**Background**

Small and medium steel fabricators weld their own H and T beams from cut plate. Squaring the plates by hand, with a crane and wedges, is slow and ties up skilled people. They need a beam assembly machine with an infeed and an outfeed table, which brings web and flange together and tack-welds them. Its operators are welders with ordinary workshop tools.

**Goals**

- T and H beams 200 to 1,500 mm high; flanges 200 to 800 mm wide and 6 to 40 mm thick; webs 6 to 30 mm thick; up to 840 kg/m.
- Beams of 6 m on the tables supplied, and up to 15 m with tables added.
- Both plates centred and their ends brought flush without measuring.
- A closing force of 50 kN at the joint. Full closing travel in 40 s or less.
- Feed in both directions, 0.5 to 5 m/min under load.
- Both sides of the joint tacked in one pass.
- 60 machines a year, at a works cost of about USD 28,000 without cabinet and supplies.

**Constraints**

- Supplies stand apart and connect at the rear: 380 V three-phase at 50 Hz, for 5.5 kW of drive power; oil at 10 MPa and 16 l/min; air at 0.6 MPa; two 350 A welding sources.
- At most 5.2 m high, 2.4 m wide and 9.5 m long with both tables. At most 5 t. It must come apart for the lorry and go together again without realignment.
- Scale, grinding dust and weld spatter are normal.
- Nothing may drop when pressure fails. Emergency stops at the infeed and the rear; the site fences the line.
- The maker is a general machinery builder with cutting, forming, welding, machining, grinding and painting. Suppliers nearby offer castings, forgings, mouldings, heat treatment, gears and standard drive, hydraulic and electrical parts.

---

**What the heaviest beam does to one roller**

The largest section has two flanges of 800 x 40 and a web of 1,420 x 30, about 107,000 mm² or 840 kg/m. Six metres weigh 840 x 6 x 9.81 = 49.4 kN. A beam this stiff does not sag onto all its rollers, so any one of them may carry it all. The roller under the press also takes the closing force: 99.4 kN.

**Standing or lying**

With the web lying flat, both flanges could be closed at once. But 1,500 mm of beam plus about 500 mm of press at each side is 2.5 m, over the width limit. I stand the web on its flange. The T is made first, then turned onto the second flange for another pass. The height goes into a portal, and the machine is 2.15 m wide.

The press stands directly over the driven roller, so its force closes through wheel, work, roller, housings, columns and crossbeam. The crossbeam spans 1,320 mm between column axes: 50 x 1.32 / 4 = 16.5 kN m. Its two 12 x 255 sides alone would see 71 MPa, with the hand hole in the rear one counted. The columns are 150 x 300 x 12 tube, and the right one also carries the press lines.

**Closing the joint**

One cylinder of 80 bore gives 50.3 kN at 10 MPa. At 50 mm/s it uses 15 l/min and covers its 1,550 mm in 31 s. A 100 bore would manage only 34 mm/s on 16 l/min and take 46 s, too long. The rod reaches 1,750 mm at full stroke. At 50 mm diameter it buckles at about 208 kN as a pinned strut; at 36 mm that would be 56 kN, no margin.

The carriage runs on four flanged rollers between the column rails. Its grooved wheel travels from 145 to 1,695 mm above the table rollers. That reaches the 160 mm T of the lowest beam and clears the highest by 195 mm. A counterbalance valve on the cylinder holds the carriage if pressure fails.

**Finding the centre**

Two opposed cylinders with a flow divider would be simple. But with 3% too much oil on one side and 3% too little on the other, the flange clamps' 315 mm of travel ends 9 mm off centre. Servo axes would hold the centre, but the cost aim rules out four of them. I use screws of opposite hand, with one oil motor for each pair.

The flange screws lie below the work, so the two join in the middle. The web stands where a through screw would have to pass, so its two screws are linked by chains and a cross shaft below the pass line.

The hardest sideways push is a whole beam sliding on its rollers: 49.4 x 0.3 = 15 kN. The flange motor's 115 N m, doubled by gears onto a 28 mm lead, gives 52 kN before losses. I rate it at 12 kN a side, and the side that touches first gets both shares. The web screws get 157 N m between them, about 10 kN a side at 60% efficiency. Sliding the heaviest web needs 6 kN, and the heaviest T, on its second flange, 10.3, which both shares cover.

The four-start threads drive back. After closing, each clamp drops to a lower holding pressure and its rollers can yield at a splice. I estimate 14.5 kN a side for the flange and 11 kN for the web, still to be tested.

The web arms, rollers and studs fill only z 673 to 772. That fits between the flanges of a 200 mm beam, which leave 655 to 775.

**Pulling it through**

The worst moment for the feed is a 3 mm weld bead passing over the 200 mm roller: 99.4 kN on a 24 mm lever is 2.4 kN m. Rolling resistance and a 1 mm step at the flange clamps add about 0.8. At the roller's face that is 32 kN, a friction of 0.32; I count on 0.3, so such beads must be ground lower. At 1,440 rpm, 5.5 kW is 36.5 N m. Through an 87:1 reducer and 14 to 24 chain teeth that is 5.4 kN m, and I count on 4.4 after losses. The speed is 6.07 m/min. The 28B chain pulls 26 kN of the 200 kN that break it, and two keys in the roller's hub bear 110 MPa.

A forged roller would need long lead times and much turning. A 200/130 tube of 42CrMo4 with welded journals sees 39 MPa in the middle, and 93 in the journal that takes the chain's pull; it should cost less. Its spherical roller bearings forgive small errors of the welded shelves.

The table rollers are 160/143 tube in S355, at 85 MPa under the whole beam. An oil motor and one chain along the left rail's inner face drive all four on each table, with about 4 kN of pull. These motors float while the press is closed, and the feed roller sets the pace.

**Flush ends and two tacks**

A blade rises behind the drive roller. The web is laid a little ahead, meets the blade, and the flange is driven on beneath it. With its end at the blade, only part of the beam's weight can rest on the drive roller. I still size for all of it, at a friction of 0.5: 25 kN on the blade. The stand's two 15 x 100 cheeks then see 133 MPa. Each torch rides an air slide on its web head, so it follows the web's face whatever the thickness.

**Sixty frames a year**

At this volume I cut the frame from plate and tube and weld it, with no patterns to pay for. Mounting faces and bearing seats are machined after welding. The bearing blocks are the exception: 16 on the tables alone make 960 a year, enough for a sand-casting pattern. The drive roller, press wheel and centring rollers are turned from 42CrMo4, hardened and ground. Motors, cylinders, bearings, chains and switches are bought.

Hoses bend at 75 or 90 mm radius and the torch leads at 150 or more. The carriage carries no cable. Welding current returns through a brush on the drive roller.

**Putting it up and getting back in**

The bare frame and the tables are aligned once in our works, and their dowel holes are reamed through both plates of each joint. On site the base is levelled. Then follow the gearmotor, left housing, flange slides, right housing and drive roller, then the web rams, end stop, columns, carriage and crossbeam. The tables come last, each with two links of bent 12 mm plate that slide onto dowels in the base and are screwed to it. For service the drive roller comes out in its blocks through the left housing while the portal stands.

**Check against the brief**

- Beam range: missed in part. Height, web and flange travel cover it, but low H beams are limited in width by the web heads, sleeves and torches: with thin flanges about 290 mm at a height of 200 and 300 from 250, less with thick ones, and the full 800 only from 375. At 200 high, a 6 mm web between 40 mm flanges also meets the drawn-back torch holder. This keeps the heads' roller arms short and stiff; wider flanges need much longer ones, so does the buyer want them on low H beams? The torch slides must lie flatter to pass under the upper flange, at an angle still to be worked out.
- 840 kg/m: met for 6 m, all on one roller, at 85 MPa of the 355 at which S355 yields; the stubs' welds, at 68, still need a fatigue sum.
- 6 m beams: met; with its end at the stop, the beam's centre lies 2.8 m back and the last roller 4.1 m. 15 m: missed above about 540 kg/m, as the flange clamps' 24 kN slides no more than 24 / 0.3 = 80 kN; lighter ones to be tested, with added tables bolted to the tie plates. The heaviest such beam weighs 124 kN; all on one high roller, it is more than the 49.4 I sized that for, gives 213 MPa in the tube and asks 174 x 0.024 + 0.8 = 5.0 kN m of a feed that holds 4.4 and, at one and a half times its current, gives 4.4 x 1.5 = 6.6 for a moment. Rollers, feet and clamps have to be worked out for it.
- Centring and flush ends: to be tested. Dragging the flange under the heaviest web takes about 6 kN at a friction of 0.3, more than the 4 kN that a table has, so the drive roller turns with it. Under the heaviest T it takes 10.3: missed, as at most 15.4 kN rests on that roller, which adds 4.6. The table drives must be stronger.
- 50 kN: to be tested; the cylinder gives 50.3 and the carriage's weight adds about 2, less the friction of seals and guides. Travel in 40 s: met, 31 s.
- Feed: both directions met, by inverter and oil valves; 5 m/min met, with 6.07; 0.5 m/min, at about 4 Hz, to be tested.
- Both sides tacked in one pass: met by two torches; weld quality to be tested.
- Supplies: met, with a 5.5 kW motor and 15 of the 16 l/min while the press moves alone.
- Size: met, 4.62 m high of 5.2, 2.15 m wide of 2.4, 8.26 m long of 9.5. Mass: estimated at 4.1 t of 5, to be weighed.
- Transport and rebuilding: met for the portal by the dowelled joints; missed in part for the tables. Their dowelled links to the base keep the line, which feet alone would lose at every move, but the feet must be levelled again; does the buyer accept that on each new floor?
- Dirt: to be tested; wipers guard bars and rams, but the flange screws are bare and need covers, and cleaning until then.
- No drop: missed in part. The counterbalance valve holds the carriage, a pilot-operated check valve on the stop's cylinder the raised blade, and a lock in each torch slide the drawn-back torch, all still to be tested. Without the last two, the blade could sink 150 mm and the torches slide 100 mm down their slope. But a torch caught between its ends can still slide the rest of the way until its slide gets a lock that grips anywhere, and a standing web or T can topple: until the press closes, only clamps that drive back hold it, below 112 mm. The infeed table needs props on both sides, reaching above its centre of gravity; their size has to be worked out. Stops: met, two at the infeed and two at the rear.
- Cost: not costed; the parts have to be priced against the USD 28,000 before release. Plate frames, shared screw drives and the welded roller serve it.

Two more hazards stay open. The feed bearings are not insulated against stray welding current, so the brush must be kept in order until they get insulated seats. The nips at wheel and rollers are open and rely on the fence: will the buyer's keep everyone out of reach?

**What still has to be worked out**

Seven changes still have to be worked out and are not in the model that follows: the props, the torch locks, the screw covers, the insulated seats, the flatter torch slides, the stronger table drives, and the rollers, feet and clamps for heavier 15 m beams. The first four hold up its release; the rest hold up only the beams concerned.

design.py (build123d, millimetres) builds the pieces and their assembly, and ends with product, the parts list, where each made piece names the folder of its shop programs. Its other words: bodies: what moves as one, the first standing still; joins: how the copies of a body hold; joints: a tree, each at 0 in the pose drawn; stops: copies that meet at the end of a range; couples: gears, screws, belts and cables; cables: drawn only; order: each copy with the way it comes from, and how far; show: about six seconds of the product at work; stands: false if it is held, hung or bolted down; mounted: what a wall, door or bench holds; carries: the load of its use; yearly: how many are made in a year; spec: the ratings, loads, sizes and flows of such a product; drives: what moves each axis; tools: tool points with their payload; tolerances: datums, sizes and fits that matter, by piece. Part 1 of 5:

FILE: design.py
"""Vertical H/T steel beam assembly machine, 1,500 class, with one infeed and one outfeed table.

X runs across the line, Y along the feed and Z up, from the floor under the press wheel.
The cabinet, the hydraulic station and the welding sources stand apart; their lines end at the rear.
"""

import math
from contextlib import contextmanager
from functools import cache

from build123d import *


# Fits and standard parts
SEAT = 0.01  # k6 journal under a turning inner ring
NIP = 0.025  # m6 journal or N7 seat for a ring that turns under a heavy load
SLIP = 0.02  # g6 pin under a standing inner ring, or in a keyed hub
PILOT = 0.06  # play of a spigot in its bore
RUN = 0.08  # play in a bronze bush
PRESS = 0.08  # interference of a bronze bush; its bore closes by as much
WELD_FIT = 0.3  # play of a spigot that is welded in
CLEAR = {6: 6.6, 8: 9, 10: 11, 12: 13.5, 16: 17.5, 20: 22}  # ISO 273
HEX = {8: (13, 5.3), 10: (16, 6.4), 12: (18, 7.5), 16: (24, 10), 20: (30, 12.5), 24: (36, 15)}  # ISO 4017: across flats, head
CAP = {6: (10, 5), 8: (13, 6), 10: (16, 8), 12: (18, 10), 16: (24, 14), 20: (30, 17)}  # ISO 4762: head, key
FLAT = {10: (10.5, 20, 2), 12: (13, 24, 2.5), 20: (21, 37, 3)}  # ISO 7089: bore, outside, thickness
SUNK_HEAD, SUNK_BY = 2.24, 0.5  # ISO 10642: head over thread; the head lies this far under the face
END_GAP = 1  # a shaft ends this far short of its end washer
SEAT_ANGLE = 124  # ISO 606 roller seat
SPANNER_HOLE, FACE_HOLE, FACE_HOLES = (8, 8), (5, 4), 24
KEYS = {25: (8, 7, 4, 3.3), 30: (8, 7, 4, 3.3), 32: (10, 8, 5, 3.3), 75: (20, 12, 7.5, 4.9)}  # DIN 6885: width, height, depth in shaft and hub
B6206, B3206 = (30, 62, 16), (30, 62, 23.8)  # ISO 15: bore, outside, width
B2208, B2210, B2216 = (40, 80, 28), (50, 90, 28), (80, 140, 40)  # sealed spherical roller bearings, series BS2
# ISO 606: pitch, roller, tooth width, plate height and thickness, width between the plates and over the pins
CHAIN_10B, CHAIN_12B, CHAIN_28B = (15.875, 10.16, 9, 14, 1.6, 9.65, 19.6), (19.05, 12.07, 10, 16, 1.8, 11.68, 22.7), (44.45, 27.94, 25, 37, 6.5, 31, 65)
SENSOR_M, PORT_M, WORK_SENSOR_M, SOCKET_M = 18, 22, 30, 32
FINE = {SENSOR_M: 1, PORT_M: 1.5, WORK_SENSOR_M: 1.5, SOCKET_M: 1.5}  # ISO 261 fine pitches
LOCK_NUTS, PANEL_PLAY = {SENSOR_M: (24, 4), PORT_M: (30, 7), WORK_SENSOR_M: (36, 5), SOCKET_M: (41, 7)}, 0.5  # across flats, height; play in a panel's hole
NIPPLE_M, NIPPLE_PITCH, NIPPLE_THREAD, NIPPLE_SPOT, GREASE_WAY = 10, 1, 5.5, 16, 4  # DIN 71412 A grease nipple
SENSOR_L, SENSOR_TAIL, SENSE, PORT_L = 50, 10, 3, 35
SMALL_GLAND, SMALL_PISTON, SMALL_FLANGE, SMALL_PORT = 30, 30, 12, 13  # of the stop's cylinder
VALVE_L, ORBIT_PORT, ORBIT_PORTS, ORBIT_FLANGE, MOTOR_BOX, BRUSH_TOP = 55, 44, (54, 104), 17, 200, 104  # where the bought units are connected
END_BOLTS = {8: 16, 10: 20, 12: 25}  # length of the bolt in an end washer
TAKE_UP, NEW_CHAIN = 30, 8  # a motor's travel in its slots; a new chain holds it this far short of their middle
FACE_STOCK = 2  # milled off a mounting face after welding
FACED_T = 25 - FACE_STOCK
PASS_Z = 615  # top of all rollers

# Base
BASE_X, BASE_Y, BASE_Z, BASE_T = 890, (-640, 115), (35, 225), 20
PAD, PAD_T, ANCHOR_D = 60, 15, 28  # M24 anchors
SOLE_X, SOLE_Y = (530, 925), (-705, 280)
ANCHORS = [(x, y) for x in (565, 890) for y in (-670, 245)]
PAN_Y, PAN_T = (-665, 140), 15
BASE_RIB_Y, BASE_RIB_Z, BASE_RIB_WAY = (-160, 55), 110, 40  # two ribs back the end stop and fall away under the gearmotor
DECK_X, DECK_Y, DECK_Z = (575, 895), (-645, 120), BASE_Z[1] - FACED_T
WELL_X, WELL_Y, WELL_Z = 790, (-490, -90), 145  # opening for the reducer's nose and the chain
CHAIN_SLOT, DRIVER_NOTCH = (640, 730, -130, -40), (490, 570, -560, -450)  # in the left floor, for the chain and over a screw of the motor's foot
HOUSING_BOLTS, HOUSING_DOWELS = [(660, -570), (820, -570), (820, -270), (660, 40), (820, 40)], [(740, -570), (740, 40)]

# Housings, covers and cross bed
HOUSE_X, HOUSE_Y, HOUSE_Z = (580, 890), (-655, 220), (255, 1000)
FLOOR_X = (517, 922)
INNER_T, OUTER_T, FRONT_T, REAR_T = 20, 15, 10, 6  # the rear plate is the panel for buttons and sockets
ROOM_X = (HOUSE_X[0] + INNER_T, HOUSE_X[1] - OUTER_T)
WINDOWS = {1: [(-600, -270, 540, 900), (-80, 170, 520, 950)], -1: [(-600, -270, 540, 900), (-185, 185, 328, 710)]}
ARCH_D, JOURNAL_WAY, SHAFT_WAY = 250, 86, 42
ROLLER_WAY = (-170, 170, 422, 635)  # with the end stop and the sprocket off, the drive roller is drawn out through the left housing in its blocks
HATCH, HATCH_BOLTS = (-178, 178, 397, 660), [(y, z) for y in (-150, 150) for z in (409, 648)]
TORCH_WAY, TORCH_WAY_D, LEAD_WAY, LEAD_WAY_D = (-5, 795), 56, (-140, 295), 30
GROMMET_T, GROMMET_SLIT = 3, 0.4
SHELF_X, SHELF_L, GUSSET_Y, GUSSET_T = 475, 340, 60, 20
COVER_X, COVER_Y, COVER_Z, COVER_T, COVER_R, COVER_GAP = 1075, (-640, 190), (265, 1010), 3, 3, 0.5
COVER_L, COVER_H, COVER_D = COVER_Y[1] - COVER_Y[0], COVER_Z[1] - COVER_Z[0], COVER_X - HOUSE_X[1]
LUG, LUG_HOLE, LUG_SPAN = (70, 40, 10), 55, 680  # the cover is screwed to the lower lugs
REST_Z = COVER_Z[1] - COVER_T - 8  # and rests on screw heads in the upper ones
NAME, NAME_Z = (710, 80, 1.5), 640
BED_Y, BED_Z, BED_T, BED_R = (-655, -565), (355, 605), 8, 12
BED_END_Y, BED_END_Z, BED_END_T = (-655, -562), (305, 660), 15
BED_X = HOUSE_X[0] - BED_END_T
BED_BOLTS = [(y, z) for y in (-630, -587) for z in (330, 635)]

# Columns and crossbeam
COL_X, COL_W, COL_D, COL_WALL, COL_R = 660, 150, 300, 12, 18
BEAM_Z, BEAM_X, BEAM_SIDE_T, BEAM_T = (3000, 3255), (735, 590), 12, 20
BEAM_H, BEAM_IN = BEAM_Z[1] - BEAM_Z[0], COL_D - 2 * BEAM_SIDE_T
COL_Z = (HOUSE_Z[1] + 2 * FACED_T, BEAM_Z[0] - FACED_T)
FOOT_X, FOOT_Y = (-80, 120), (-215, 175)  # from the column's axis
COL_BOLTS = [(x, y) for x in (-32, 32) for y in (-112, -60, 60, 112)]
COL_DOWELS, DOWEL_D, HOSE_WAY, HOSE_WAY_D = [(0, -86), (0, 86)], 16, (-25, 0), 54
RAIL_W, RAIL_T, RAIL_Z, RAIL_L = 40, 25, 1060, 1890
RAIL_TOE = (35, 8)  # length and relief of the rail's lower end, which runs on past the column's foot
RAIL_SCREWS = [45 + 225 * k for k in range(9)]
BAFFLE_X, BAFFLE_T, BAFFLE_WINDOW = 110, 15, (200, 150)
HAND_HOLE = (190, 150)  # in the rear side, at the cylinder's unions and valve

# Press
BARREL_D, BARREL_Z, BARREL_PITCH, ROD_D = 95, (2940, 4620), 2, 50
BORE_D, GLAND_L, PISTON_L, PRESS_RANGE = 80, 50, 60, (-840, 710)  # the groove comes down to the T of the lowest H
CYL_FLANGE_D, CYL_FLANGE_T, CYL_PCD = 180, 25, 144
PIPE_Y, PIPE_D, ROD_PORT_Z, CAP_PORT_Z, PORT_BLOCK, VALVE_THREAD = 62, 14, 3115, 3170, (34, 40, 160), 22
NUT_D, ROD_M, ROD_PITCH = 130, 36, 2
ROD_FLANGE_T, ROD_PCD, ROD_PILOT = 40, 96, (56, 5)
CAR_Z, CAR_W, VEE_T = 1985, 70, 15  # the carriage's sizes count from its middle
WING_H, WING_X, KNEE_X, ELBOW_X, KEEL_X, KEEL_Z, SADDLE_Z = 150, 455, 283, 430, 150, -218, -12
TONGUE_X, TONGUE_H, STRIP_T = 555, 37, 10
RIB_X, RIB_Y, CAR_PLATE_T, KEEL = (56, 76), 110, 20, (250, 220)
SLOPE = math.degrees(math.atan2(WING_H - SADDLE_Z, KNEE_X - RIB_X[1]))
BELLY = math.degrees(math.atan2(-WING_H - KEEL_Z, ELBOW_X - KEEL_X))
STRIPS = {"top": (WING_X - KNEE_X, SLOPE / 2), "slope": (250, SLOPE / 2), "belly": (285, 0)}  # length, mitre
SIDE_X, SIDE_T, SIDE_R, SIDE_HOLE = (400, 565), 20, 35, 14
SIDE_BOLTS = [(423, -132), (423, 0), (423, 132), (535, 0)]
GUIDE_X, GUIDE_Z = 520, 102
GUIDE_D, GUIDE_FLANGE, GUIDE_W, GUIDE_GAP = 80, 106, 64, RAIL_W + 1
RING_D, RING_T, RING_M, RING_PITCH, PIN_THREAD = 70, 20, 27, 1.5, 26
JACK_X, JACK_LUG, JACK_OUT = 368, (26, 30, 20), 12
FORK_T, FORK_X, FORK_TOP, FORK_R, FORK_RIB = 15, (55, 75), 200, 40, (40, 32, 12)
FORK_BOLTS = [(x, y) for x in (-102, 102) for y in (-80, 80)]
WHEEL_D, WHEEL_W, WHEEL_DROP, WHEEL_GROOVE = 125, 100, 70, (34, 6, 12)  # groove: mouth, root, depth
WHEEL_PLAY = 0.3  # on each side, in the welded fork
ROD_Z = CAR_Z + SADDLE_Z + CAR_PLATE_T + ROD_FLANGE_T
PIN_HALF, PIN_RELIEF = CAR_W / 2 + SIDE_T - END_GAP, (24.6, 3)
FORK_Z = CAR_Z + KEEL_Z - CAR_PLATE_T - FORK_T

# Feed
ROLL_D, ROLL_L = 200, 900
ROLL_Z = PASS_Z - ROLL_D / 2
ROLL_BORE, ROLL_SEAT, ROLL_SPIGOT = 130, 136, 70  # a tube with welded journals in place of one forging
ROLL_COLLAR = (146, 12)
ROLL_BLOCK_X = 485
ROLL_BLOCK = dict(height=100, radius=92, width=70, foot=(330, 26), bolts=270, m=20, seat=B2216[1] + NIP, depth=B2216[2], way=82, pcd=162)
BLOCK_COVER = (180, 6, 102)  # outside, thickness, bore
GUARD_T, GUARD_Z, GUARD_WAY, GUARD_PLAY, GUARD_BOLTS = 3, 110, 166, 2, [(-475, 128), (-190, 128), (-110, 128)]  # closes the chain's room
MOTOR_Y, MOTOR_Z, MOTOR_FEET, MOTOR_FOOT, MOTOR_FOOT_AT = -329, 260, (380, 275), (460, 335, 25), -208
SEAT_Y, SEAT_L, MOTOR_JACKS = MOTOR_Y - NEW_CHAIN, (-250, 280), (250, 70)  # the jack screws' lugs stand behind the foot, to each side
COWL_D, ENCODER_AT = 275, -860
FEED_X, FEED_HUB, FEED_TEETH, FEED_SEAT, FEED_KEY, FEED_KEYS = 610, 150, (14, 24), 75, 140, (0, 180)
FEED_HUB_D, RIM_SEAT, RIM_AT, RIM_CHAMFER = 130, 120, (FEED_HUB - CHAIN_28B[2]) / 2, 3
FEED_WHEELS = [(0, ROLL_Z, FEED_TEETH[1]), (MOTOR_Y, MOTOR_Z, FEED_TEETH[0])]
BRUSH_D, BRUSH_X, BRUSH_BOLTS = 60, 650, [(-30, 75), (30, 75)]  # journal for the welding return

# Screws and their bearings
TR_D, TR_PITCH, TR_STARTS, TR_PLAY = 40, 7, 4, 0.2  # ISO 2904 Tr40 x 28 (P7)
TR_LEAD = TR_PITCH * TR_STARTS
SHAFT_D, NECK_D, COLLAR_D, COLLAR_L, HUB_D, HUB_L, GEAR_L = 30, 31, 38, 6, 48, 46, 70
HUB_KEYS = {HUB_L: 40, GEAR_L: 63}  # they bear 110 MPa at most when a motor stalls
TR_NUT_D, TR_NUT_L, TR_FLANGE, TR_PCD = 52, 56, (76, 12), 64
NUT_GREASE = (TR_NUT_L - TR_FLANGE[1]) / 2
CART_D, CART_H, CART_PILOT, CART_WAY, CART_PCD, CART_CAP = 116, 24, (74, 10), 54, 94, 8
CART_SEAT = CART_H - B3206[2]
FLOAT = 2  # the left flange screw slides in its bearing by as much
MODULE, BACKLASH, PINION_TEETH, WHEEL_TEETH = 3, 0.15, 20, 40
WASHERS = {"Pinion washer": (40, 6, 8), "Shaft washer": (40, 6, 10), "Axle washer": (64, 8, 12), "Hub washer": (90, 10, 12)}  # outside, thickness, screw

# Flange centring
FLANGE_Y, FLANGE_Z, BAR_D, BAR_OFF, FLANGE_RANGE = -415, 570, 50, 105, (-275, 40)
SLIDE_X, SLIDE_L, SLIDE_Z, SLIDE_TOP, SLIDE_T, CHEEK_T = (155, 280), 290, (530, 608), 745, 15, 12
SLIDE_W, CAGE_H, CAGE_WINDOW = SLIDE_X[1] - SLIDE_X[0], SLIDE_TOP - SLIDE_T - SLIDE_Z[1], (14, 96, 40, 108)
BAR_BUSH, STOP_COLLAR = (60, 45), (72, 25)
SLIDE_NIPPLES = [(-BAR_OFF, SLIDE_W / 2), (0, SLIDE_W - NUT_GREASE), (BAR_OFF, SLIDE_W / 2)]
EDGE_X, EDGE_OFF = 180, 52
POST_D, POST_TOP, SOCKET_D, SOCKET_H = 60, 905, 80, 92
CENTRE_D, CENTRE_W, SPACER_T = 90, 48, 3
STUD_M, STUD_HEAD, STUD_THREAD, ECCENTRIC = 24, 6, 17, 1.5
SLEEVE_JOINT, JOINT_PIN, JOINT_PIN_X, SCREW_START = (60, 2 * (SLIDE_X[0] - FLANGE_RANGE[1])), 12, 88, 60  # the coupling also stops the slides
FLANGE_THREAD, GEAR_W = (152, 15), 30  # where the thread starts, and its leads
GEARED_SCREW, PLAIN_SCREW = ((SCREW_START, FLANGE_THREAD, ROOM_X[0], hub) for hub in (GEAR_L, 0))
ORBIT_Z = FLANGE_Z + MODULE * (PINION_TEETH + WHEEL_TEETH) / 2
ORBIT_PILOT, ORBIT_BOLTS, ORBIT_SHAFT, ORBIT_NOSE = 82.55, 106.4, 25, 10  # SAE A two-bolt flange
SCREW_GEAR = (WHEEL_TEETH, SHAFT_D, (HUB_L - GEAR_W, HUB_L), GEAR_L)  # teeth, bore, rim from and to, length
MOTOR_PINION = (PINION_TEETH, ORBIT_SHAFT, (HUB_L - GEAR_W, HUB_L), HUB_L)
ORBIT_PLATE, STANDOFF, STANDOFF_GRID = (200, 116, 15), (24, 81), (166, 76)
TAKE_UP_PLATE, TAKE_UP_GRID = (150, 148, 15), (90, 120)  # it carries an orbital motor that drives a chain

# Web centring; arms and rollers pass between the flanges of the lowest H, and the widest top flange clears the sleeves from a height of 375
WEB_Y, WEB_Z, WEB_X, WEB_OFF = -175, 845, 100, 47
SLEEVE_X, SLEEVE_D, SLEEVE_FLANGE, SLEEVE_PCD, SLEEVE_RIB = 240, 125, (210, 20 - FACE_STOCK), 176, (270, 38, 4, 12)
SLEEVE_BORE, SLEEVE_PILOT, RAM_BUSH, WIPER_W, SLEEVE_NIPPLE = 87, (115, 15), (95, 60), 7, 90
SLEEVE_L = HOUSE_X[0] + SLEEVE_PILOT[1] - SLEEVE_X
RAM_D, RAM_X, RAM_PCD, RAM_HOLLOW, RAM_SLOT = 80, (230, 690), 52, (44, 120), (16.1, 8)
GIB_X, GIB_TURN, GIB, GIB_HEAD, GIB_BOLTS = 420, 135, (66, 16, 28), (100, 24, 8), 84  # the key that keeps a ram from turning
GIB_FLAT, GIB_SEAT = (132, 30), RAM_D / 2 - RAM_SLOT[1] + END_GAP + GIB[2]
HEAD_W, HEAD_Z, HEAD_T, BOSS, ARM_R = 170, (730, 915), 25, (110, 8), 30
HEAD_SINK = (20, 13)  # counterbores
WEB_RANGE = (RAM_X[0] + BOSS[1] - SLEEVE_X, WEB_X - CENTRE_D / 2)
RAM_SLOT_Z = tuple(GIB_X - RAM_X[0] + end + k * (GIB[0] / 2 + 2) for k, end in zip((-1, 1), WEB_RANGE))
WEB_THREAD = (576, 5)
WEB_SCREW = (WEB_THREAD[0], WEB_THREAD, HOUSE_X[1], HUB_L)
WEB_MOTOR, WEB_MOTOR_WAY, WEB_TEETH = (-160, 420), (170, 100), (22, 30)
WEB_MOUNT = (WEB_MOTOR[0] + NEW_CHAIN, WEB_MOTOR[1])
CROSS_Y, CROSS_Z, CROSS_D, CROSS_HUB = -390, 475, 35, HOUSE_X[1] + CART_H + SPACER_T
WEB_WHEELS = [(WEB_Y, WEB_Z, WEB_TEETH[1]), (CROSS_Y, CROSS_Z, WEB_TEETH[0]), (*WEB_MOTOR, WEB_TEETH[0])]  # the left chain has the first two
WEB_RIM = HOUSE_X[1] + ORBIT_NOSE + HUB_L  # outer face of all the teeth
WEB_SPROCKET = (CHAIN_10B, WEB_TEETH[0], ORBIT_SHAFT, HUB_D, HUB_L, HUB_L)  # chain, teeth, bore, hub, length, where the teeth end
SHAFT_SPROCKET = (CHAIN_10B, WEB_TEETH[0], ORBIT_SHAFT, HUB_D, HUB_L, WEB_RIM - CROSS_HUB)
SCREW_SPROCKET = (CHAIN_10B, WEB_TEETH[1], SHAFT_D, HUB_D, HUB_L, WEB_RIM - HOUSE_X[1] - CART_H)
SHOE_AT, SHOE_ARM, SHOE_R, SHOE_T = (-235, 730), 75, 25, 8  # tensioner of the left chain, in the run that is slack while the rams clamp
SHOE_POST = WEB_RIM - HOUSE_X[1] - (CHAIN_10B[2] + SHOE_T) / 2

# End stop and torches
# The crane lays the plates on the infeed table, the web a little ahead. The table carries them in to the stop,
# and with the drive roller it drives the flange on under the web until both ends lie against the blade.
STOP_Y, STOP_W, STOP_T, STOP_Z, STOP_LEG, STOP_STROKE = 175, 150, 20, (205, 370, 604), 30, 150
STOP_PLAY, STOP_LEG_PLAY = 1, 0.7  # each side of the blade in the stand's top, and of its legs in the shelf
STOP_BOLTS, STOP_BORE, STOP_ROD = 60, 32, 16
CHECK, CHECK_PIPE = ((18, 66), (-16, STOP_BORE / 2 + SMALL_PORT), (197, 260)), (24, 8)  # valve block on the stop's barrel, below the blade's leg; its pipes' place and size
STAND_X, STAND_Y, STAND_Z, STAND_T, STAND_SHELF_T = (85, 100), (135, 150, 250), (45, 355, 590), 15, 12
STAND_BOLTS = [(x, z) for x in (-55, 55) for z in (70, 175)]
TORCH_ANGLE, TORCH_STROKE, TORCH_GAP, TORCH_D, TORCH_L, TORCH_OFF = 45, 100, 14, 22, 170, 35
TORCH_CYL, TORCH_CYL_AT, TORCH_CYL_BOLTS, TORCH_YOKE = (50, 26, 150), 68, (40, 120), 12
HOLDER_T, HOLDER_W, HOLDER_BOLTS, BRACKET_T, BRACKET_ZS, TORCH_TRIM = 15, 44, 28, 10, (868, 890), 17
TORCH_Y = WEB_Y + HEAD_W / 2 + BRACKET_T + TORCH_CYL[1] / 2
TORCH_AXIS = Vector(1, 0).rotate(Axis.Z, TORCH_ANGLE)
TORCH_TIP = Vector(WEB_X - CENTRE_D / 2, PASS_Z + 23) + TORCH_AXIS * (TORCH_GAP + TORCH_STROKE)  # set for a flange of 23

# Connections and switches
LEAD_D, ENCODER_D, POWER_D, EARTH_D, TORCH_CABLE_D, AIR_D, BEND = 5, 7, 16, 20, 18, 8, 3.4  # bend radius in diameters
HOSE_D, HOSE_BEND = {6: 13, 10: 17}, {6: 75, 10: 90}  # EN 857 2SC, by bore
HOSE_OFF, LEAD_OFF, TORCH_HOSE_OFF = 10, 9, 15  # from the middle of a way that several share
GROMMET_HOLES = {TORCH_WAY_D: [(LEAD_D, -HOSE_OFF, 0), *((AIR_D, HOSE_OFF, k * TORCH_HOSE_OFF) for k in (-1, 1))],
                 LEAD_WAY_D: [(LEAD_D, k * LEAD_OFF, 0) for k in (-1, 0, 1)],
                 HOSE_WAY_D: [(LEAD_D, HOSE_D[10], 0), *((HOSE_D[10], 0, k * HOSE_OFF) for k in (-1, 1))]}
CLIP, CLIP_H, BOND_D, BOND_LUG = (28, 28, 3), 8, 4, (16, 24, 1.5)
TOOTHED = (15, 8.4, 0.8)  # DIN 6798 A 8.4: outside, bore, thickness
PAN_LEADS = {"work": 500, "stop": 60, "button": 15}  # x of the first and y of the others, where they lie on the pan
PRESS_PORTS, FLANGE_PORT_Z, WEB_PORT_Z = [(COL_X + HOSE_WAY[0], z) for z in (905, 850)], 530, 590  # on the right rear panel
FLANGE_PORTS = [(ROOM_X[0] + STANDOFF[1] + ORBIT_PLATE[2] + u, FLANGE_PORT_Z) for u in ORBIT_PORTS]
WEB_PORTS = [(HOUSE_X[1] - u, WEB_PORT_Z) for u in ORBIT_PORTS]
AIR_PORTS, SIGNAL_SOCKET, EARTH_SOCKET = [(700, 830), (700, 760)], (835, 795), (660, 680)
ESTOP_AT, FRONT_ESTOP = (820, 930), (-615, 945)  # on each rear panel, and on each inner wall at the infeed
BUTTON_POCKET = (46, INNER_T - REAR_T)  # behind each front button: an IEC 60947-5-1 button of 22 clamps a panel of 6 at most
TORCH_SOCKET, TORCH_ARM = (780, 450, 795), (80, 10)  # the arm keeps the torch lead's bends wide
PORT_PLATE_X, PORT_PLATE_Y = (260, 270), 320  # behind the base
STOP_PORTS, TABLE_PORTS = [(290, 200), (290, 150)], {-1: [(290, 60), (240, 60)], 1: [(240, 105), (290, 105)]}
POWER_SOCKET, ENCODER_SOCKET, BOND_AT, BASE_LEAD_WAY = (-160, 120), (360, 120), (-240, 120), (170, 120)
BOX_AT, BOX, BOX_BOLTS, BOX_PLUG = (750, 390), (200, 150, 80), (170, 120), 40
GLANDS, GLAND_H = [(x, y) for y in (30, -30) for x in (-60, -20, 20, 60)], 12
TOP_SENSOR, FLANGE_SENSOR, STOP_SENSOR = (48, 2805), (-288, 700), (STOP_Y, 210)
WEB_SENSOR, SENSOR_LUG = (680, 780), (100, 40, 10)  # under the right ram's tail
WORK_SENSOR, WORK_SENSOR_Z = (0, -610), BED_Z[1] - 2  # sunk in the middle of the cross bed, on which a sagging plate slides

# Tables; one section on each side carries beams of 6,000, and longer ones need more
TABLE_YS, TABLE_L, TABLE_W, TABLE_TOP = (-2575, 2195), 3470, 1110, 475
TUBE_W, TUBE_H, TUBE_R = 75, 125, 12
TUBE_Z = TABLE_TOP - TUBE_H / 2
RAIL_WALL, LEG_WALL = 10, 5
IDLER_D, IDLER_L, IDLER_PITCH, IDLERS = 160, 900, 1030, 4
IDLER_BORE, PLUG_D, PLUG_T, PLUG_BORE = 143, 147, 20, 54
STUB_COLLAR, STUB_END, STUB_X = 58, 40, 628
LEG_Z, LEG_FOOT_T, POCKET, LEVELLER = 32, 16, (100, 74, 9), (100, 9, 52)
LEVELLER_M, LEVELLER_HEX = 24, (17, 10)  # hollow, for an M12 anchor
TIE, TIE_HOLES, TIE_M = (72, 275, 12), 225, 12  # the next table section is screwed to it
LINK, LINK_X, LINK_Z, LINK_HOLE_X, LINK_PITCH = (90, 100, 12), 512, 160, 457, 32  # from the base to a table's near legs: one dowel between two screws
IDLER_BLOCK = dict(height=60, radius=60, width=70, foot=(260, 18), bolts=200, m=10, seat=B2210[1], depth=34, way=54)
IDLER_BLOCK_X = (TABLE_W - TUBE_W - IDLER_BLOCK["width"]) / 2
STUB_SEAT = [IDLER_BLOCK_X + IDLER_BLOCK["depth"] - IDLER_L / 2 + u for u in (-B2210[2], 2)]
IDLER_YS = [(k - (IDLERS - 1) / 2) * IDLER_PITCH for k in range(IDLERS)]
BAR_YS = [y + IDLER_PITCH / 2 for y in IDLER_YS[:-1]]
LEG_YS = [(TUBE_H - TABLE_L) / 2, *IDLER_YS[1:-1], (TABLE_L - TUBE_H) / 2]
BLOCK_SCREWS = [y + k * IDLER_BLOCK["bolts"] / 2 for y in IDLER_YS for k in (-1, 1)]
DRAFT, SPOT, CAST_STOCK = 1, 3, 3  # of the cast blocks: draft angle, depth of the spot faces and machining stock

# Table drive: one chain inside the left rail passes under a plate wheel on each roller; places count from the table's middle toward the machine
TABLE_CHAIN_X, TABLE_TEETH, TABLE_PITCHES, DRIVE_Y = -465, (12, 23), 180, 1820
RETURN_Y, MOUNT_Y = DRIVE_Y - TABLE_PITCHES * CHAIN_12B[0], DRIVE_Y + NEW_CHAIN
TABLE_SHAFT, TABLE_HUB, TABLE_KEY, RETURN_BUSH, RETURN_HEAD, RETURN_PLAY = 32, (52, 56), 50, (38, 30, 30), (42, 5), 0.5
TABLE_SPROCKET = (CHAIN_12B, TABLE_TEETH[0], TABLE_SHAFT, *TABLE_HUB, TABLE_HUB[1])
RETURN_SPROCKET = (CHAIN_12B, TABLE_TEETH[0], RETURN_BUSH[0], TABLE_HUB[0], RETURN_BUSH[2] - 2 * END_GAP, (RETURN_BUSH[2] + CHAIN_12B[2]) / 2 - END_GAP)
TABLE_MOTOR_X, RAIL_X = TABLE_CHAIN_X - CHAIN_12B[2] / 2 + TABLE_HUB[1] + ORBIT_NOSE, TUBE_W - TABLE_W / 2
PLATE_WHEEL_T = 11.1  # the full ISO 606 tooth width, as only two teeth are in the chain
TOOTH_RELIEF = (2.5, 15)  # ISO 606 side relief, which leads a tooth in between the chain's plates: depth at the tip, angle
PLATE_WHEEL = ((*CHAIN_12B[:2], PLATE_WHEEL_T), TABLE_TEETH[1], STUB_COLLAR + WELD_FIT)  # chain, teeth, bore
STUB_SHOULDER = (66, -TABLE_CHAIN_X - (IDLER_L + PLATE_WHEEL_T) / 2)  # for the plate wheel
CHAIN_WAY, CHAIN_WAY_X = (32, 44, 10), TABLE_CHAIN_X - 1  # through the crossbars and one end
TRACK, TRACK_STEP, TRACK_RAMP, TRACK_BOLTS = (100, 20, 24), 4, 2, 60  # the chain's rollers run on it
TRACKS = [(IDLER_YS[0] + 30, 1), *((y, 1) for y in IDLER_YS[1:]), *((y, -1) for y in IDLER_YS[1:-1])]  # under the upper and the lower run
MOUNT_END, MOUNT_T, MOUNT_WAY = 75, 15, 86
HOOD_L, HOOD_X = 180, -488
HOOD_D = TABLE_MOTOR_X - TAKE_UP_PLATE[2] - HOOD_X
SKIRT, SKIRT_X, SKIRT_BOLTS = (860, 75, 120), -447, [(-300, 63), (300, 63)]  # covers the chain between two rollers

UP, DOWN, CUT = (Align.CENTER, Align.CENTER, Align.MIN), (Align.CENTER, Align.CENTER, Align.MAX), Mode.SUBTRACT


# Sketch helpers

def rect(x0, x1, y0, y1, r=0, mode=Mode.ADD):
    with Locations(((x0 + x1) / 2, (y0 + y1) / 2)):
        RectangleRounded(x1 - x0, y1 - y0, r, mode=mode) if r else Rectangle(x1 - x0, y1 - y0, mode=mode)


def holes(d, points):
    with Locations(*points):
        Circle(d / 2, mode=CUT)


def grid(w, h, x=0, y=0):
    return [(x + a * w / 2, y + b * h / 2) for a in (-1, 1) for b in (-1, 1)]


def polar(r, angle):
    return r * math.cos(math.radians(angle)), r * math.sin(math.radians(angle))


def bolt_circle(d, count, start=0, x=0, y=0):
    return [(x + u, y + v) for u, v in (polar(d / 2, start + 360 * k / count) for k in range(count))]


def half_section(outer, inner=(), start=0, edge=1):
    """Half of a turned piece. outer, inner: (diameter, z at which it ends), from start upward. Free corners are chamfered by edge."""
    def line(steps):
        ends = [start, *(z for _, z in steps)]
        return [Vector(d / 2, z) for k, (d, _) in enumerate(steps) for z in ends[k:k + 2]]

    corners, points = line(outer) + line(inner or [(0, outer[-1][1])])[::-1], []
    for a, b, c in zip(corners[-1:] + corners, corners, corners[1:] + corners[:1]):
        size = min(edge, 0.4 * (b - a).length, 0.4 * (c - b).length)
        free = b.X > 0 and size >= 0.3 and (b - a).cross(c - b).Z > 0
        points += [b + (a - b).normalized() * size, b + (c - b).normalized() * size] if free else [b]
    with BuildSketch(Plane.XZ) as sketch:
        Polygon(*points, align=None)
    return sketch.sketch


def tube_section(w, h, wall, r):
    with BuildSketch() as sketch:
        RectangleRounded(w, h, r)
        RectangleRounded(w - 2 * wall, h - 2 * wall, r - wall, mode=CUT)
    return sketch.sketch


def keyed_bore(d):
    with BuildSketch() as sketch:
        Circle(d / 2)
        rect(0, d / 2 + KEYS[d][3], -KEYS[d][0] / 2, KEYS[d][0] / 2)
    return sketch.sketch


def key_outline(d, length, z):
    with BuildSketch(Plane.YZ.offset(d / 2 - KEYS[d][2])) as sketch:
        with Locations((0, z)):
            SlotOverall(length, KEYS[d][0], rotation=90)
    return sketch.sketch


def gear_outline(teeth):
    """Involute teeth of 20 degrees, one of them on +X."""
    pitch = MODULE * teeth / 2
    base, root, tip = pitch * math.cos(math.radians(20)), pitch - 1.25 * MODULE, pitch + MODULE
    involute = lambda r: math.tan(math.acos(base / r)) - math.acos(base / r)
    half = lambda r: math.degrees((math.pi * MODULE / 2 - BACKLASH) / (2 * pitch) + involute(pitch) - involute(max(r, base)))
    radii = [max(base, root) + (tip - max(base, root)) * (k / 5) ** 1.5 for k in range(6)]
    edges = []
    for a in (360 * k / teeth for k in range(teeth)):
        for side in (-1, 1):
            edges.append(Edge.make_spline([Vector(polar(r, a + side * half(r))) for r in radii]))
            edges.append(Edge.make_line(polar(root, a + side * half(root)), polar(base, a + side * half(root))))
        edges.append(Edge.make_three_point_arc(*(polar(tip, a + k * half(tip)) for k in (-1, 0, 1))))
        edges.append(Edge.make_three_point_arc(*(polar(root, a + b) for b in (half(root), 180 / teeth, 360 / teeth - half(root)))))
    return Face(Wire(edges))


def thread_form(root, crest, play, leads, hand):
    """The body of a trapezoidal thread from z = 0, with a groove on +X there; hand is 1 for right and -1 for left."""
    half = lambda r: 180 / TR_LEAD * (TR_PITCH / 2 + play + (2 * r - TR_D + TR_PITCH / 2) * math.tan(math.radians(15)))
    radii, step, edges = [root + (crest - root) * k / 6 for k in range(7)], 360 / TR_STARTS, []
    for a in (step * k for k in range(TR_STARTS)):
        edges += [Edge.make_spline([Vector(polar(r, a + side * half(r))) for r in radii]) for side in (-1, 1)]
        edges.append(Edge.make_three_point_arc(*(polar(root, a + k * half(root)) for k in (-1, 0, 1))))
        edges.append(Edge.make_three_point_arc(*(polar(crest, a + b) for b in (half(crest), step / 2, step - half(crest)))))
    faces = Solid.extrude_linear_with_rotation(Face(Wire(edges)), (0, 0, 0), (0, 0, TR_LEAD), 360 * hand).faces()
    low, high = faces.filter_by(GeomType.PLANE).sort_by(Axis.Z)
    flanks = [Pos(0, 0, TR_LEAD * k) * f for k in range(leads) for f in faces if f.geom_type != GeomType.PLANE]
    return Solid(Shell([low, *flanks, Pos(0, 0, TR_LEAD * (leads - 1)) * high]))


def drilled(d, depth, points, along):
    """Holes from the points, in the direction along."""
    with Locations(*(Plane(origin=p, z_dir=along) for p in points)):
        Cylinder(d / 2, depth, align=UP, mode=CUT)


def boss(d, height, points, along):
    with Locations(*(Plane(origin=p, z_dir=along) for p in points)):
        Cylinder(d / 2, height, align=UP)


def hexagon(across, z=0):
    with BuildSketch(Plane.XY.offset(z)) as sketch:
        RegularPolygon(across / 2, 6, major_radius=False)
    return sketch.sketch


def corner_angle(a, b, opposite):
    """Between the sides a and b of a triangle."""
    return math.degrees(math.acos((a * a + b * b - opposite * opposite) / (2 * a * b)))


def pitch_radius(chain, teeth):
    return chain[0] / 2 / math.sin(math.pi / teeth)


def chain_course(chain, wheels):
    """The roller centres of a chain, and the angle of a tooth gap of each wheel. wheels: (y, z, teeth), anticlockwise; the first has a gap on top."""
    circles = [(Vector(y, z), pitch_radius(chain, teeth)) for y, z, teeth in wheels]
    runs = [(b - a, ra - rb) for (a, ra), (b, rb) in zip(circles, circles[1:] + circles[:1])]
    leaves = [math.degrees(math.atan2(line.Y, line.X) - math.acos(step / line.length)) for line, step in runs]
    seats, gaps, rollers, passed = [], [], [], 0
    for k, ((centre, r), (line, step)) in enumerate(zip(circles, runs)):
        tooth, on = 360 / wheels[k][2], leaves[k - 1]
        off, gap = on + (leaves[k] - on) % 360, on - passed * tooth if k else 90
        seats.append([centre + polar(r, gap + n * tooth) for n in range(round((on - gap) / tooth), round((off - gap) / tooth) + 1)])
        gaps.append(gap)
        passed = ((off - gap) / tooth + math.sqrt(line.length ** 2 - step ** 2) / chain[0]) % 1
    for here, there in zip(seats, seats[1:] + seats[:1]):
        span = there[0] - here[-1]
        links = round(span.length / chain[0])
        rollers += here + [here[-1] + span * (n / links) for n in range(1, links)]
    return rollers, gaps


def table_chain_z(run=0):
    """Height of a table chain's upper run (1), its lower run (-1), or the middle of its end wheels."""
    return PASS_Z - IDLER_D / 2 - pitch_radius(CHAIN_12B, TABLE_TEETH[1]) + (run - 1) * pitch_radius(CHAIN_12B, TABLE_TEETH[0])


def tap_depth(m):
    return 2 * m


def barrel_ports(stroke):
    """From a small cylinder's mounting face to its two ports."""
    return SMALL_GLAND + 10, SMALL_GLAND + SMALL_PISTON + stroke - 5


# Base

def make_base_pad():
    with BuildPart() as part:
        Box(PAD, PAD, PAD_T, align=UP)
        Hole(ANCHOR_D / 2)
    return part.part


def make_base_sole():
    with BuildPart() as part:
        with BuildSketch(), Locations((-COL_X, 0)):
            rect(*SOLE_X, *SOLE_Y, 5)
            holes(ANCHOR_D, ANCHORS)
        extrude(amount=BASE_Z[0] - PAD_T)
    return part.part


def make_base_pan():
    with BuildPart() as part:
        with BuildSketch():
            rect(-SOLE_X[0], SOLE_X[0], *PAN_Y)
        extrude(amount=PAN_T)
    return part.part


def base_wall(rear):
    with BuildPart() as part:
        with BuildSketch(), Locations((0, -BASE_Z[0])):
            rect(-BASE_X, BASE_X, BASE_Z[0], DECK_Z)
            rect(-DECK_X[0], DECK_X[0], *BASE_Z)
            holes(DOWEL_D, [(k * LINK_HOLE_X, LINK_Z) for k in (-1, 1)])
            holes(12, grid(2 * LINK_HOLE_X, 2 * LINK_PITCH, 0, LINK_Z))
            if rear:
                holes(PORT_M + PANEL_PLAY, [ENCODER_SOCKET])
                holes(SOCKET_M + PANEL_PLAY, [POWER_SOCKET])
                holes(8, [BOND_AT])
                holes(LEAD_WAY_D, [BASE_LEAD_WAY])
                holes(16, STAND_BOLTS)
        extrude(amount=BASE_T)
    return part.part


def make_base_front():
    return base_wall(False)


def make_base_rear():
    return base_wall(True)


def base_web(notched):
    with BuildPart() as part:
        with BuildSketch(), Locations((0, -BASE_Z[0])):
            rect(BASE_Y[0] + BASE_T, BASE_Y[1] - BASE_T, BASE_Z[0], DECK_Z)
            if notched:
                rect(*WELL_Y, WELL_Z, HOUSE_Z[0], 30, CUT)
                holes(8, GUARD_BOLTS)
        extrude(amount=BASE_T)
    return part.part


def make_base_end():
    return base_web(False)


def make_base_web():
    return base_web(True)


def make_base_rib():
    front, rear = BASE_Y[0] + BASE_T, BASE_Y[1] - BASE_T
    with BuildPart() as part:
        with BuildSketch(), Locations((0, -BASE_Z[0])):
            Polygon((front, BASE_Z[0]), (rear, BASE_Z[0]), (rear, BASE_Z[1]), (BASE_RIB_Y[1], BASE_Z[1]), (BASE_RIB_Y[0], BASE_RIB_Z), (front, BASE_RIB_Z), align=None)
            holes(BASE_RIB_WAY, [(PAN_LEADS["button"], BASE_Z[0])])
        extrude(amount=BASE_T)
    return part.part


def handed(side):
    """The plane for a level plate's sketch: seen from below, the right one's gives the left one."""
    return Plane(origin=(0, 0, 0), x_dir=(side, 0, 0), z_dir=(0, 0, side))


def base_deck(side):
    with BuildPart() as part:
        with BuildSketch(handed(side)), Locations((-COL_X, 0)):
            rect(*DECK_X, *DECK_Y)
            rect(0, WELL_X, *WELL_Y, 20, CUT)
            holes(20, HOUSING_BOLTS)
            holes(DOWEL_D, HOUSING_DOWELS)
        extrude(amount=side * FACED_T)
    return part.part


def make_base_deck_right():
    return base_deck(1)


def make_base_deck_left():
    return base_deck(-1)


def make_motor_seat():
    with BuildPart() as part:
        with BuildSketch():
            rect(*SEAT_L, -MOTOR_FOOT[1] / 2, MOTOR_FOOT[1] / 2, 10)
            holes(20, grid(*MOTOR_FEET))
        extrude(amount=MOTOR_FOOT[2])
    return part.part


def make_port_plate():
    with BuildPart() as part:
        with BuildSketch(), Locations((-BASE_Y[1], -BASE_Z[0])):
            rect(BASE_Y[1], PORT_PLATE_Y, *BASE_Z)
            holes(PORT_M + PANEL_PLAY, STOP_PORTS + TABLE_PORTS[-1] + TABLE_PORTS[1])
        extrude(amount=PORT_PLATE_X[1] - PORT_PLATE_X[0])
    return part.part


# Housings

def housing_floor(side):
    with BuildPart() as part:
        with BuildSketch(handed(side)), Locations((-COL_X, 0)):
            rect(*FLOOR_X, *HOUSE_Y)
            rect(0, WELL_X, *WELL_Y, 20, CUT)
            holes(CLEAR[20], HOUSING_BOLTS)
            holes(DOWEL_D, HOUSING_DOWELS)
            if side < 0:
                rect(*CHAIN_SLOT, 10, CUT)
                rect(*DRIVER_NOTCH, 20, CUT)
        extrude(amount=side * (HOUSE_Z[0] - BASE_Z[1]))
    return part.part


def make_housing_floor_right():
    return housing_floor(1)


def make_housing_floor_left():
    return housing_floor(-1)


def button_pocket(side):
    """The middle of its mouth, on the face of the inner wall that lies inside the housing."""
    return FRONT_ESTOP[0], FRONT_ESTOP[1] - ROLL_Z, INNER_T * (side > 0)


def inner_wall(side):
    with BuildPart() as part:
        with BuildSketch(), Locations((0, -ROLL_Z)):
            rect(*HOUSE_Y, *HOUSE_Z)
            holes(PORT_M + PANEL_PLAY, [FRONT_ESTOP])
            holes(SHAFT_WAY, [(CROSS_Y, CROSS_Z)])
            holes(TORCH_WAY_D, [TORCH_WAY])
            holes(LEAD_WAY_D, [LEAD_WAY])
            holes(BAR_D + PILOT, [(FLANGE_Y + k * BAR_OFF, FLANGE_Z) for k in (-1, 1)])
            holes(CART_PILOT[0], [(FLANGE_Y, FLANGE_Z)])
            holes(10, bolt_circle(CART_PCD, 4, 45, FLANGE_Y, FLANGE_Z))
            holes(SLEEVE_PILOT[0], [(WEB_Y, WEB_Z)])
            holes(12, bolt_circle(SLEEVE_PCD, 8, 22.5, WEB_Y, WEB_Z))
            holes(16, BED_BOLTS)
            if side > 0:
                holes(JOURNAL_WAY, [(0, ROLL_Z)])
                holes(10, grid(*STANDOFF_GRID, FLANGE_Y, ORBIT_Z))
                holes(8, [(y, ROLL_Z + z) for y, z in BRUSH_BOLTS])
                holes(SENSOR_M, [FLANGE_SENSOR])
            else:
                holes(ARCH_D, [(SEAT_Y, HOUSE_Z[0])])
                rect(*ROLLER_WAY, 8, CUT)
                holes(8, HATCH_BOLTS)
        extrude(amount=INNER_T)
        drilled(*BUTTON_POCKET, [button_pocket(side)], (0, 0, -side))
    return part.part


def make_inner_wall_right():
    return inner_wall(1)


def make_inner_wall_left():
    return inner_wall(-1)


def make_wall_hatch():
    with BuildPart() as part:
        with BuildSketch(), Locations((0, -ROLL_Z)):
            rect(*HATCH, 8)
            holes(JOURNAL_WAY, [(0, ROLL_Z)])
            holes(CLEAR[8], HATCH_BOLTS)
        extrude(amount=GUARD_T)
    return part.part


def outer_wall(side):
    with BuildPart() as part:
        with BuildSketch(), Locations((0, -ROLL_Z)):
            rect(*HOUSE_Y, *HOUSE_Z)
            for window in WINDOWS[side]:
                rect(*window, 30, CUT)
            for centre in ((WEB_Y, WEB_Z), (CROSS_Y, CROSS_Z)):
                holes(CART_PILOT[0], [centre])
                holes(10, bolt_circle(CART_PCD, 4, 45, *centre))
            if side > 0:
                with Locations(WEB_MOUNT):
                    SlotOverall(*WEB_MOTOR_WAY, mode=CUT)
            holes(10, grid(*TAKE_UP_GRID, *WEB_MOUNT) if side > 0 else [SHOE_AT])
        extrude(amount=OUTER_T)
    return part.part


def make_outer_wall_right():
    return outer_wall(1)


def make_outer_wall_left():
    return outer_wall(-1)


def housing_end(side=0):
    with BuildPart() as part:
        with BuildSketch(), Locations((-COL_X, -ROLL_Z)):
            rect(*ROOM_X, *HOUSE_Z)
            if side:
                holes(PORT_M + PANEL_PLAY, [*AIR_PORTS, SIGNAL_SOCKET, ESTOP_AT])
            if side > 0:
                holes(PORT_M + PANEL_PLAY, PRESS_PORTS + FLANGE_PORTS + WEB_PORTS)
                holes(SOCKET_M + PANEL_PLAY, [EARTH_SOCKET])
                holes(BOX_PLUG + 1, [BOX_AT])
                holes(CLEAR[6], grid(*BOX_BOLTS, *BOX_AT))
        extrude(amount=REAR_T if side else FRONT_T)
    return part.part


def make_housing_front():
    return housing_end()


def make_housing_rear_right():
    return housing_end(1)


def make_housing_rear_left():
    return housing_end(-1)


def column_pattern(d, side=1):
    holes(d, COL_BOLTS)
    holes(DOWEL_D, COL_DOWELS)
    if side > 0:
        holes(HOSE_WAY_D, [HOSE_WAY])


def housing_roof(side):
    with BuildPart() as part:
        with BuildSketch(handed(side)):
            rect(HOUSE_X[0] - COL_X, HOUSE_X[1] - COL_X, *HOUSE_Y)
            column_pattern(CLEAR[20], side)
        extrude(amount=side * FACED_T)
    return part.part


def make_housing_roof_right():
    return housing_roof(1)


def make_housing_roof_left():
    return housing_roof(-1)


def make_socket_arm():
    with BuildPart() as part:
        with BuildSketch() as sketch:
            rect(HOUSE_Y[1] - TORCH_SOCKET[1], TORCH_ARM[0] / 2, -TORCH_ARM[0] / 2, TORCH_ARM[0] / 2)
            fillet(sketch.vertices().group_by(Axis.X)[-1], 20)
            holes(SOCKET_M + PANEL_PLAY, [(0, 0)])
        extrude(amount=TORCH_ARM[1])
    return part.part


def make_switch_lug():
    with BuildPart() as part:
        with BuildSketch():
            rect(0, SENSOR_LUG[0], -SENSOR_LUG[1] / 2, SENSOR_LUG[1] / 2)
            holes(SENSOR_M, [(WEB_SENSOR[0] - ROOM_X[0], 0)])
        extrude(amount=SENSOR_LUG[2])
    return part.part


def make_bearing_shelf():
    with BuildPart() as part:
        with BuildSketch(), Locations((-HOUSE_X[0], 0)):
            rect(SHELF_X, HOUSE_X[0], -SHELF_L / 2, SHELF_L / 2)
            holes(ROLL_BLOCK["m"], [(ROLL_BLOCK_X + ROLL_BLOCK["width"] / 2, k * ROLL_BLOCK["bolts"] / 2) for k in (-1, 1)])
        extrude(amount=FACED_T)
    return part.part


def make_shelf_gusset():
    height = ROLL_Z - ROLL_BLOCK["height"] - FACED_T - HOUSE_Z[0]
    with BuildPart() as part:
        with BuildSketch():
            Polygon((0, 0), (0, height), (SHELF_X - HOUSE_X[0] + 10, height), (FLOOR_X[0] - HOUSE_X[0] + 10, 0), align=None)
        extrude(amount=GUSSET_T)
    return part.part


def make_cover_lug():
    with BuildPart() as part:
        with BuildSketch():
            rect(0, LUG[0], -LUG[1] / 2, LUG[1] / 2)
            holes(8, [(LUG_HOLE, 0)])
        extrude(amount=LUG[2])
    return part.part


def channel_section(plane, width, depth, t, r):
    """A U with its back on the plane's first axis."""
    with BuildSketch(plane) as sketch:
        rect(-width / 2, width / 2, 0, 2 * depth, r + t)
        rect(t - width / 2, width / 2 - t, t, 2 * depth - t, r, CUT)
        rect(-width, width, depth, 3 * depth, mode=CUT)
    return sketch.sketch

def make_cover():
    corner = COVER_R + COVER_T + COVER_GAP
    with BuildPart() as part:
        extrude(channel_section(Plane.XZ, COVER_L, COVER_D, COVER_T, COVER_R), COVER_H / 2 - corner, both=True)
        extrude(channel_section(Plane.YZ, COVER_H, COVER_D, COVER_T, COVER_R), COVER_L / 2 - corner, both=True)
        # beyond the bends the flanges widen and close the corners
        with BuildSketch(Plane.XY.offset(corner + COVER_T)):
            with GridLocations(COVER_L - COVER_T, 0, 2, 1):
                Rectangle(COVER_T, COVER_H)
            with GridLocations(0, COVER_H - COVER_T, 1, 2):
                Rectangle(COVER_L - 2 * (COVER_T + COVER_GAP), COVER_T)
        extrude(amount=COVER_D - corner - COVER_T)
        drilled(CLEAR[8], COVER_T, [(k * LUG_SPAN / 2, -COVER_H / 2, COVER_D - LUG_HOLE) for k in (-1, 0, 1)], (0, 1, 0))
    return part.part


def make_nameplate():
    with BuildPart() as part:
        with BuildSketch():
            RectangleRounded(*NAME[:2], 2)
        extrude(amount=NAME[2])
    return part.part


# Cross bed and end stop

def make_cross_bed():
    height = BED_Z[1] - BED_Z[0]
    with BuildPart() as part:
        extrude(channel_section(Plane.YZ, height, BED_Y[1] - BED_Y[0], BED_T, BED_R), BED_X, both=True)
        drilled(WORK_SENSOR_M, BED_T, [(WORK_SENSOR[0], -height / 2, WORK_SENSOR[1] - BED_Y[0])], (0, 1, 0))
    return part.part


def make_bed_end():
    with BuildPart() as part:
        with BuildSketch(), Locations((-BED_Y[0], -BED_Z[0])):
            rect(*BED_END_Y, *BED_END_Z, 3)
            holes(CLEAR[16], BED_BOLTS)
        extrude(amount=BED_END_T)
    return part.part


def make_stand_foot():
    with BuildPart() as part:
        with BuildSketch(), Locations((0, -STAND_Z[0])):
            rect(-STAND_X[1], STAND_X[1], *STAND_Z[:2], 3)
            holes(CLEAR[16], STAND_BOLTS)
        extrude(amount=STAND_Y[0] - BASE_Y[1])
    return part.part


def stand_cheek(switch):
    (near, front, rear), (low, shelf, top) = STAND_Y, STAND_Z
    with BuildPart() as part:
        with BuildSketch(), Locations((-STOP_Y, -low)):
            Polygon((near, low), (front, low), (rear, STOP_Z[0] - STOP_LEG), (rear, top), (front, top), (front, shelf + STAND_T), (near, shelf), align=None)
            if switch:
                holes(SENSOR_M, [STOP_SENSOR])
        extrude(amount=STAND_X[1] - STAND_X[0])
    return part.part


def make_stand_cheek_right():
    return stand_cheek(True)


def make_stand_cheek_left():
    return stand_cheek(False)


def make_stand_shelf():
    """It carries the cylinder and guides the blade's legs."""
    with BuildPart() as part:
        with BuildSketch():
            rect(-STAND_X[0], STAND_X[0], STAND_Y[1] - STOP_Y, STAND_Y[2] - STOP_Y)
            with GridLocations(STOP_W - STOP_LEG, 0, 2, 1):
                Rectangle(STOP_LEG + 2 * STOP_LEG_PLAY, STOP_T + 2 * STOP_LEG_PLAY, mode=CUT)
            holes(STOP_ROD + 4, [(0, 0)])
            holes(8, [(k * STOP_BOLTS / 2, 0) for k in (-1, 1)])
        extrude(amount=STAND_SHELF_T)
    return part.part


def make_stand_top():
    with BuildPart() as part:
        with BuildSketch():
            rect(-STAND_X[1], STAND_X[1], STAND_Y[1] - STOP_Y, STAND_Y[2] - STOP_Y, 3)
            Rectangle(STOP_W + 2 * STOP_PLAY, STOP_T + 2 * STOP_PLAY, mode=CUT)
        extrude(amount=STAND_T)
    return part.part


def make_stop_blade():
    foot, top = STOP_Z[0] - STOP_Z[1], STOP_Z[2] - STOP_Z[1]
    with BuildPart() as part:
        with BuildSketch():
            rect(-STOP_W / 2, STOP_W / 2, foot, top, 3)
            rect(STOP_LEG - STOP_W / 2, STOP_W / 2 - STOP_LEG, 2 * foot, 0, 5, CUT)
        extrude(amount=STOP_T)
        drilled(12, tap_depth(12), [(0, 0, STOP_T / 2)], (0, 1, 0))
    return part.part


# Portal

def make_column():
    with BuildPart() as part:
        extrude(tube_section(COL_W, COL_D, COL_WALL, COL_R), COL_Z[1] - COL_Z[0])
        drilled(10, COL_WALL, [(-COL_W / 2, 0, RAIL_Z - COL_Z[0] + z) for z in RAIL_SCREWS], (1, 0, 0))
        drilled(SENSOR_M, COL_WALL, [(-COL_W / 2, TOP_SENSOR[0], TOP_SENSOR[1] - COL_Z[0])], (1, 0, 0))
    return part.part


def column_foot(side):
    with BuildPart() as part:
        with BuildSketch(handed(side)):
            rect(*FOOT_X, *FOOT_Y, 3)
            column_pattern(20, side)
        extrude(amount=side * FACED_T)
    return part.part


def make_column_foot_right():
    return column_foot(1)


def make_column_foot_left():
    return column_foot(-1)


def make_column_head():
    with BuildPart() as part:
        with BuildSketch():
            RectangleRounded(COL_W, COL_D, COL_R)
            column_pattern(20)
        extrude(amount=FACED_T)
    return part.part


def make_guide_rail():
    with BuildPart() as part:
        Box(RAIL_T, RAIL_W, RAIL_L, align=UP)
        with Locations((-RAIL_TOE[1] / 2, 0)):
            Box(RAIL_T - RAIL_TOE[1], RAIL_W, RAIL_TOE[0], align=DOWN)
        with Locations(*(Plane(origin=(-RAIL_T / 2, 0, z), z_dir=(-1, 0, 0)) for z in RAIL_SCREWS)):
            CounterSinkHole(CLEAR[10] / 2, SUNK_HEAD * 5 + SUNK_BY, counter_sink_angle=90)
    return part.part


def beam_side(rear):
    with BuildPart() as part:
        with BuildSketch():
            Polygon((-BEAM_X[0], 0), (BEAM_X[0], 0), (BEAM_X[1], BEAM_H), (-BEAM_X[1], BEAM_H), align=None)
            if rear:
                with Locations((0, BEAM_H / 2)):
                    RectangleRounded(*HAND_HOLE, 30, mode=CUT)
        extrude(amount=BEAM_SIDE_T)
    return part.part


def make_beam_side():
    return beam_side(False)


def make_beam_rear():
    return beam_side(True)


def make_beam_bottom():
    with BuildPart() as part:
        with BuildSketch():
            Rectangle(2 * (BEAM_X[0] - BEAM_SIDE_T), BEAM_IN)
            holes(BARREL_D + 1, [(0, 0)])
            with PolarLocations(COL_X, 2):
                column_pattern(CLEAR[20])
        extrude(amount=BEAM_T)
    return part.part


def make_beam_top():
    with BuildPart() as part:
        with BuildSketch():
            Rectangle(2 * BEAM_X[1], BEAM_IN)
            holes(BARREL_D + 1, [(0, 0)])
            rect(-PORT_BLOCK[0] / 2 - 2, PORT_BLOCK[0] / 2 + 2, 0, PIPE_Y + PORT_BLOCK[1] / 2 + 3, 4, CUT)
            holes(16, bolt_circle(CYL_PCD, 6))
        extrude(amount=BEAM_T)
    return part.part


def make_beam_baffle():
    with BuildPart() as part:
        with BuildSketch() as sketch:
            Rectangle(BEAM_IN, BEAM_H - 2 * BEAM_T)
            chamfer(sketch.vertices(), 12)
            RectangleRounded(*BAFFLE_WINDOW, 40, mode=CUT)
        extrude(amount=BAFFLE_T)
    return part.part


def make_barrel_nut():
    height = BEAM_Z[0] - BARREL_Z[0]
    with BuildPart() as part:
        revolve(half_section([(NUT_D, height)], [(BARREL_D, height)], edge=2))
        for k in (-1, 1):  # for a pin spanner
            drilled(*SPANNER_HOLE, [(k * NUT_D / 2, 0, height / 2)], (-k, 0, 0))
    return part.part


def make_rod_flange():
    with BuildPart() as part:
        revolve(half_section([(ROD_PILOT[0] - WELD_FIT, 0), (NUT_D, ROD_FLANGE_T)], [(ROD_M, ROD_FLANGE_T)], -ROD_PILOT[1]))
        with PolarLocations(ROD_PCD / 2, 4):
            Hole(CLEAR[12] / 2)
    return part.part


# Carriage

def make_vee_plate():
    right = [(KEEL_X, KEEL_Z), (ELBOW_X, -WING_H), (WING_X, -WING_H), (WING_X, -TONGUE_H), (TONGUE_X, -TONGUE_H), (TONGUE_X, TONGUE_H),
             (WING_X, TONGUE_H), (WING_X, WING_H), (KNEE_X, WING_H), (RIB_X[1], SADDLE_Z)]
    with BuildPart() as part:
        with BuildSketch():
            Polygon(*right, *((-x, z) for x, z in reversed(right)), align=None)
            holes(12, [(k * x, z) for x, z in SIDE_BOLTS for k in (-1, 1)])
        extrude(amount=VEE_T)
    return part.part


def wing_strip(length, mitre):
    with BuildPart() as part:
        with BuildSketch():
            Polygon((0, 0), (STRIP_T * math.tan(math.radians(mitre)), -STRIP_T), (length, -STRIP_T), (length, 0), align=None)
        extrude(amount=CAR_W / 2 - VEE_T, both=True)
    return part.part


def make_top_strip():
    return wing_strip(*STRIPS["top"])


def make_slope_strip():
    return wing_strip(*STRIPS["slope"])


def make_belly_strip():
    return wing_strip(*STRIPS["belly"])


def make_carriage_rib():
    with BuildPart() as part:
        Box(RIB_Y - CAR_W / 2, SADDLE_Z - KEEL_Z, RIB_X[1] - RIB_X[0], align=UP)
    return part.part


def make_saddle_plate():
    with BuildPart() as part:
        with BuildSketch():
            Rectangle(2 * RIB_X[1], 2 * RIB_Y)
            holes(ROD_PILOT[0], [(0, 0)])
            holes(12, bolt_circle(ROD_PCD, 4))
        extrude(amount=CAR_PLATE_T)
    return part.part


def make_keel_plate():
    with BuildPart() as part:
        with BuildSketch():
            RectangleRounded(*KEEL, 3)
            holes(12, FORK_BOLTS)
        extrude(amount=CAR_PLATE_T)
    return part.part
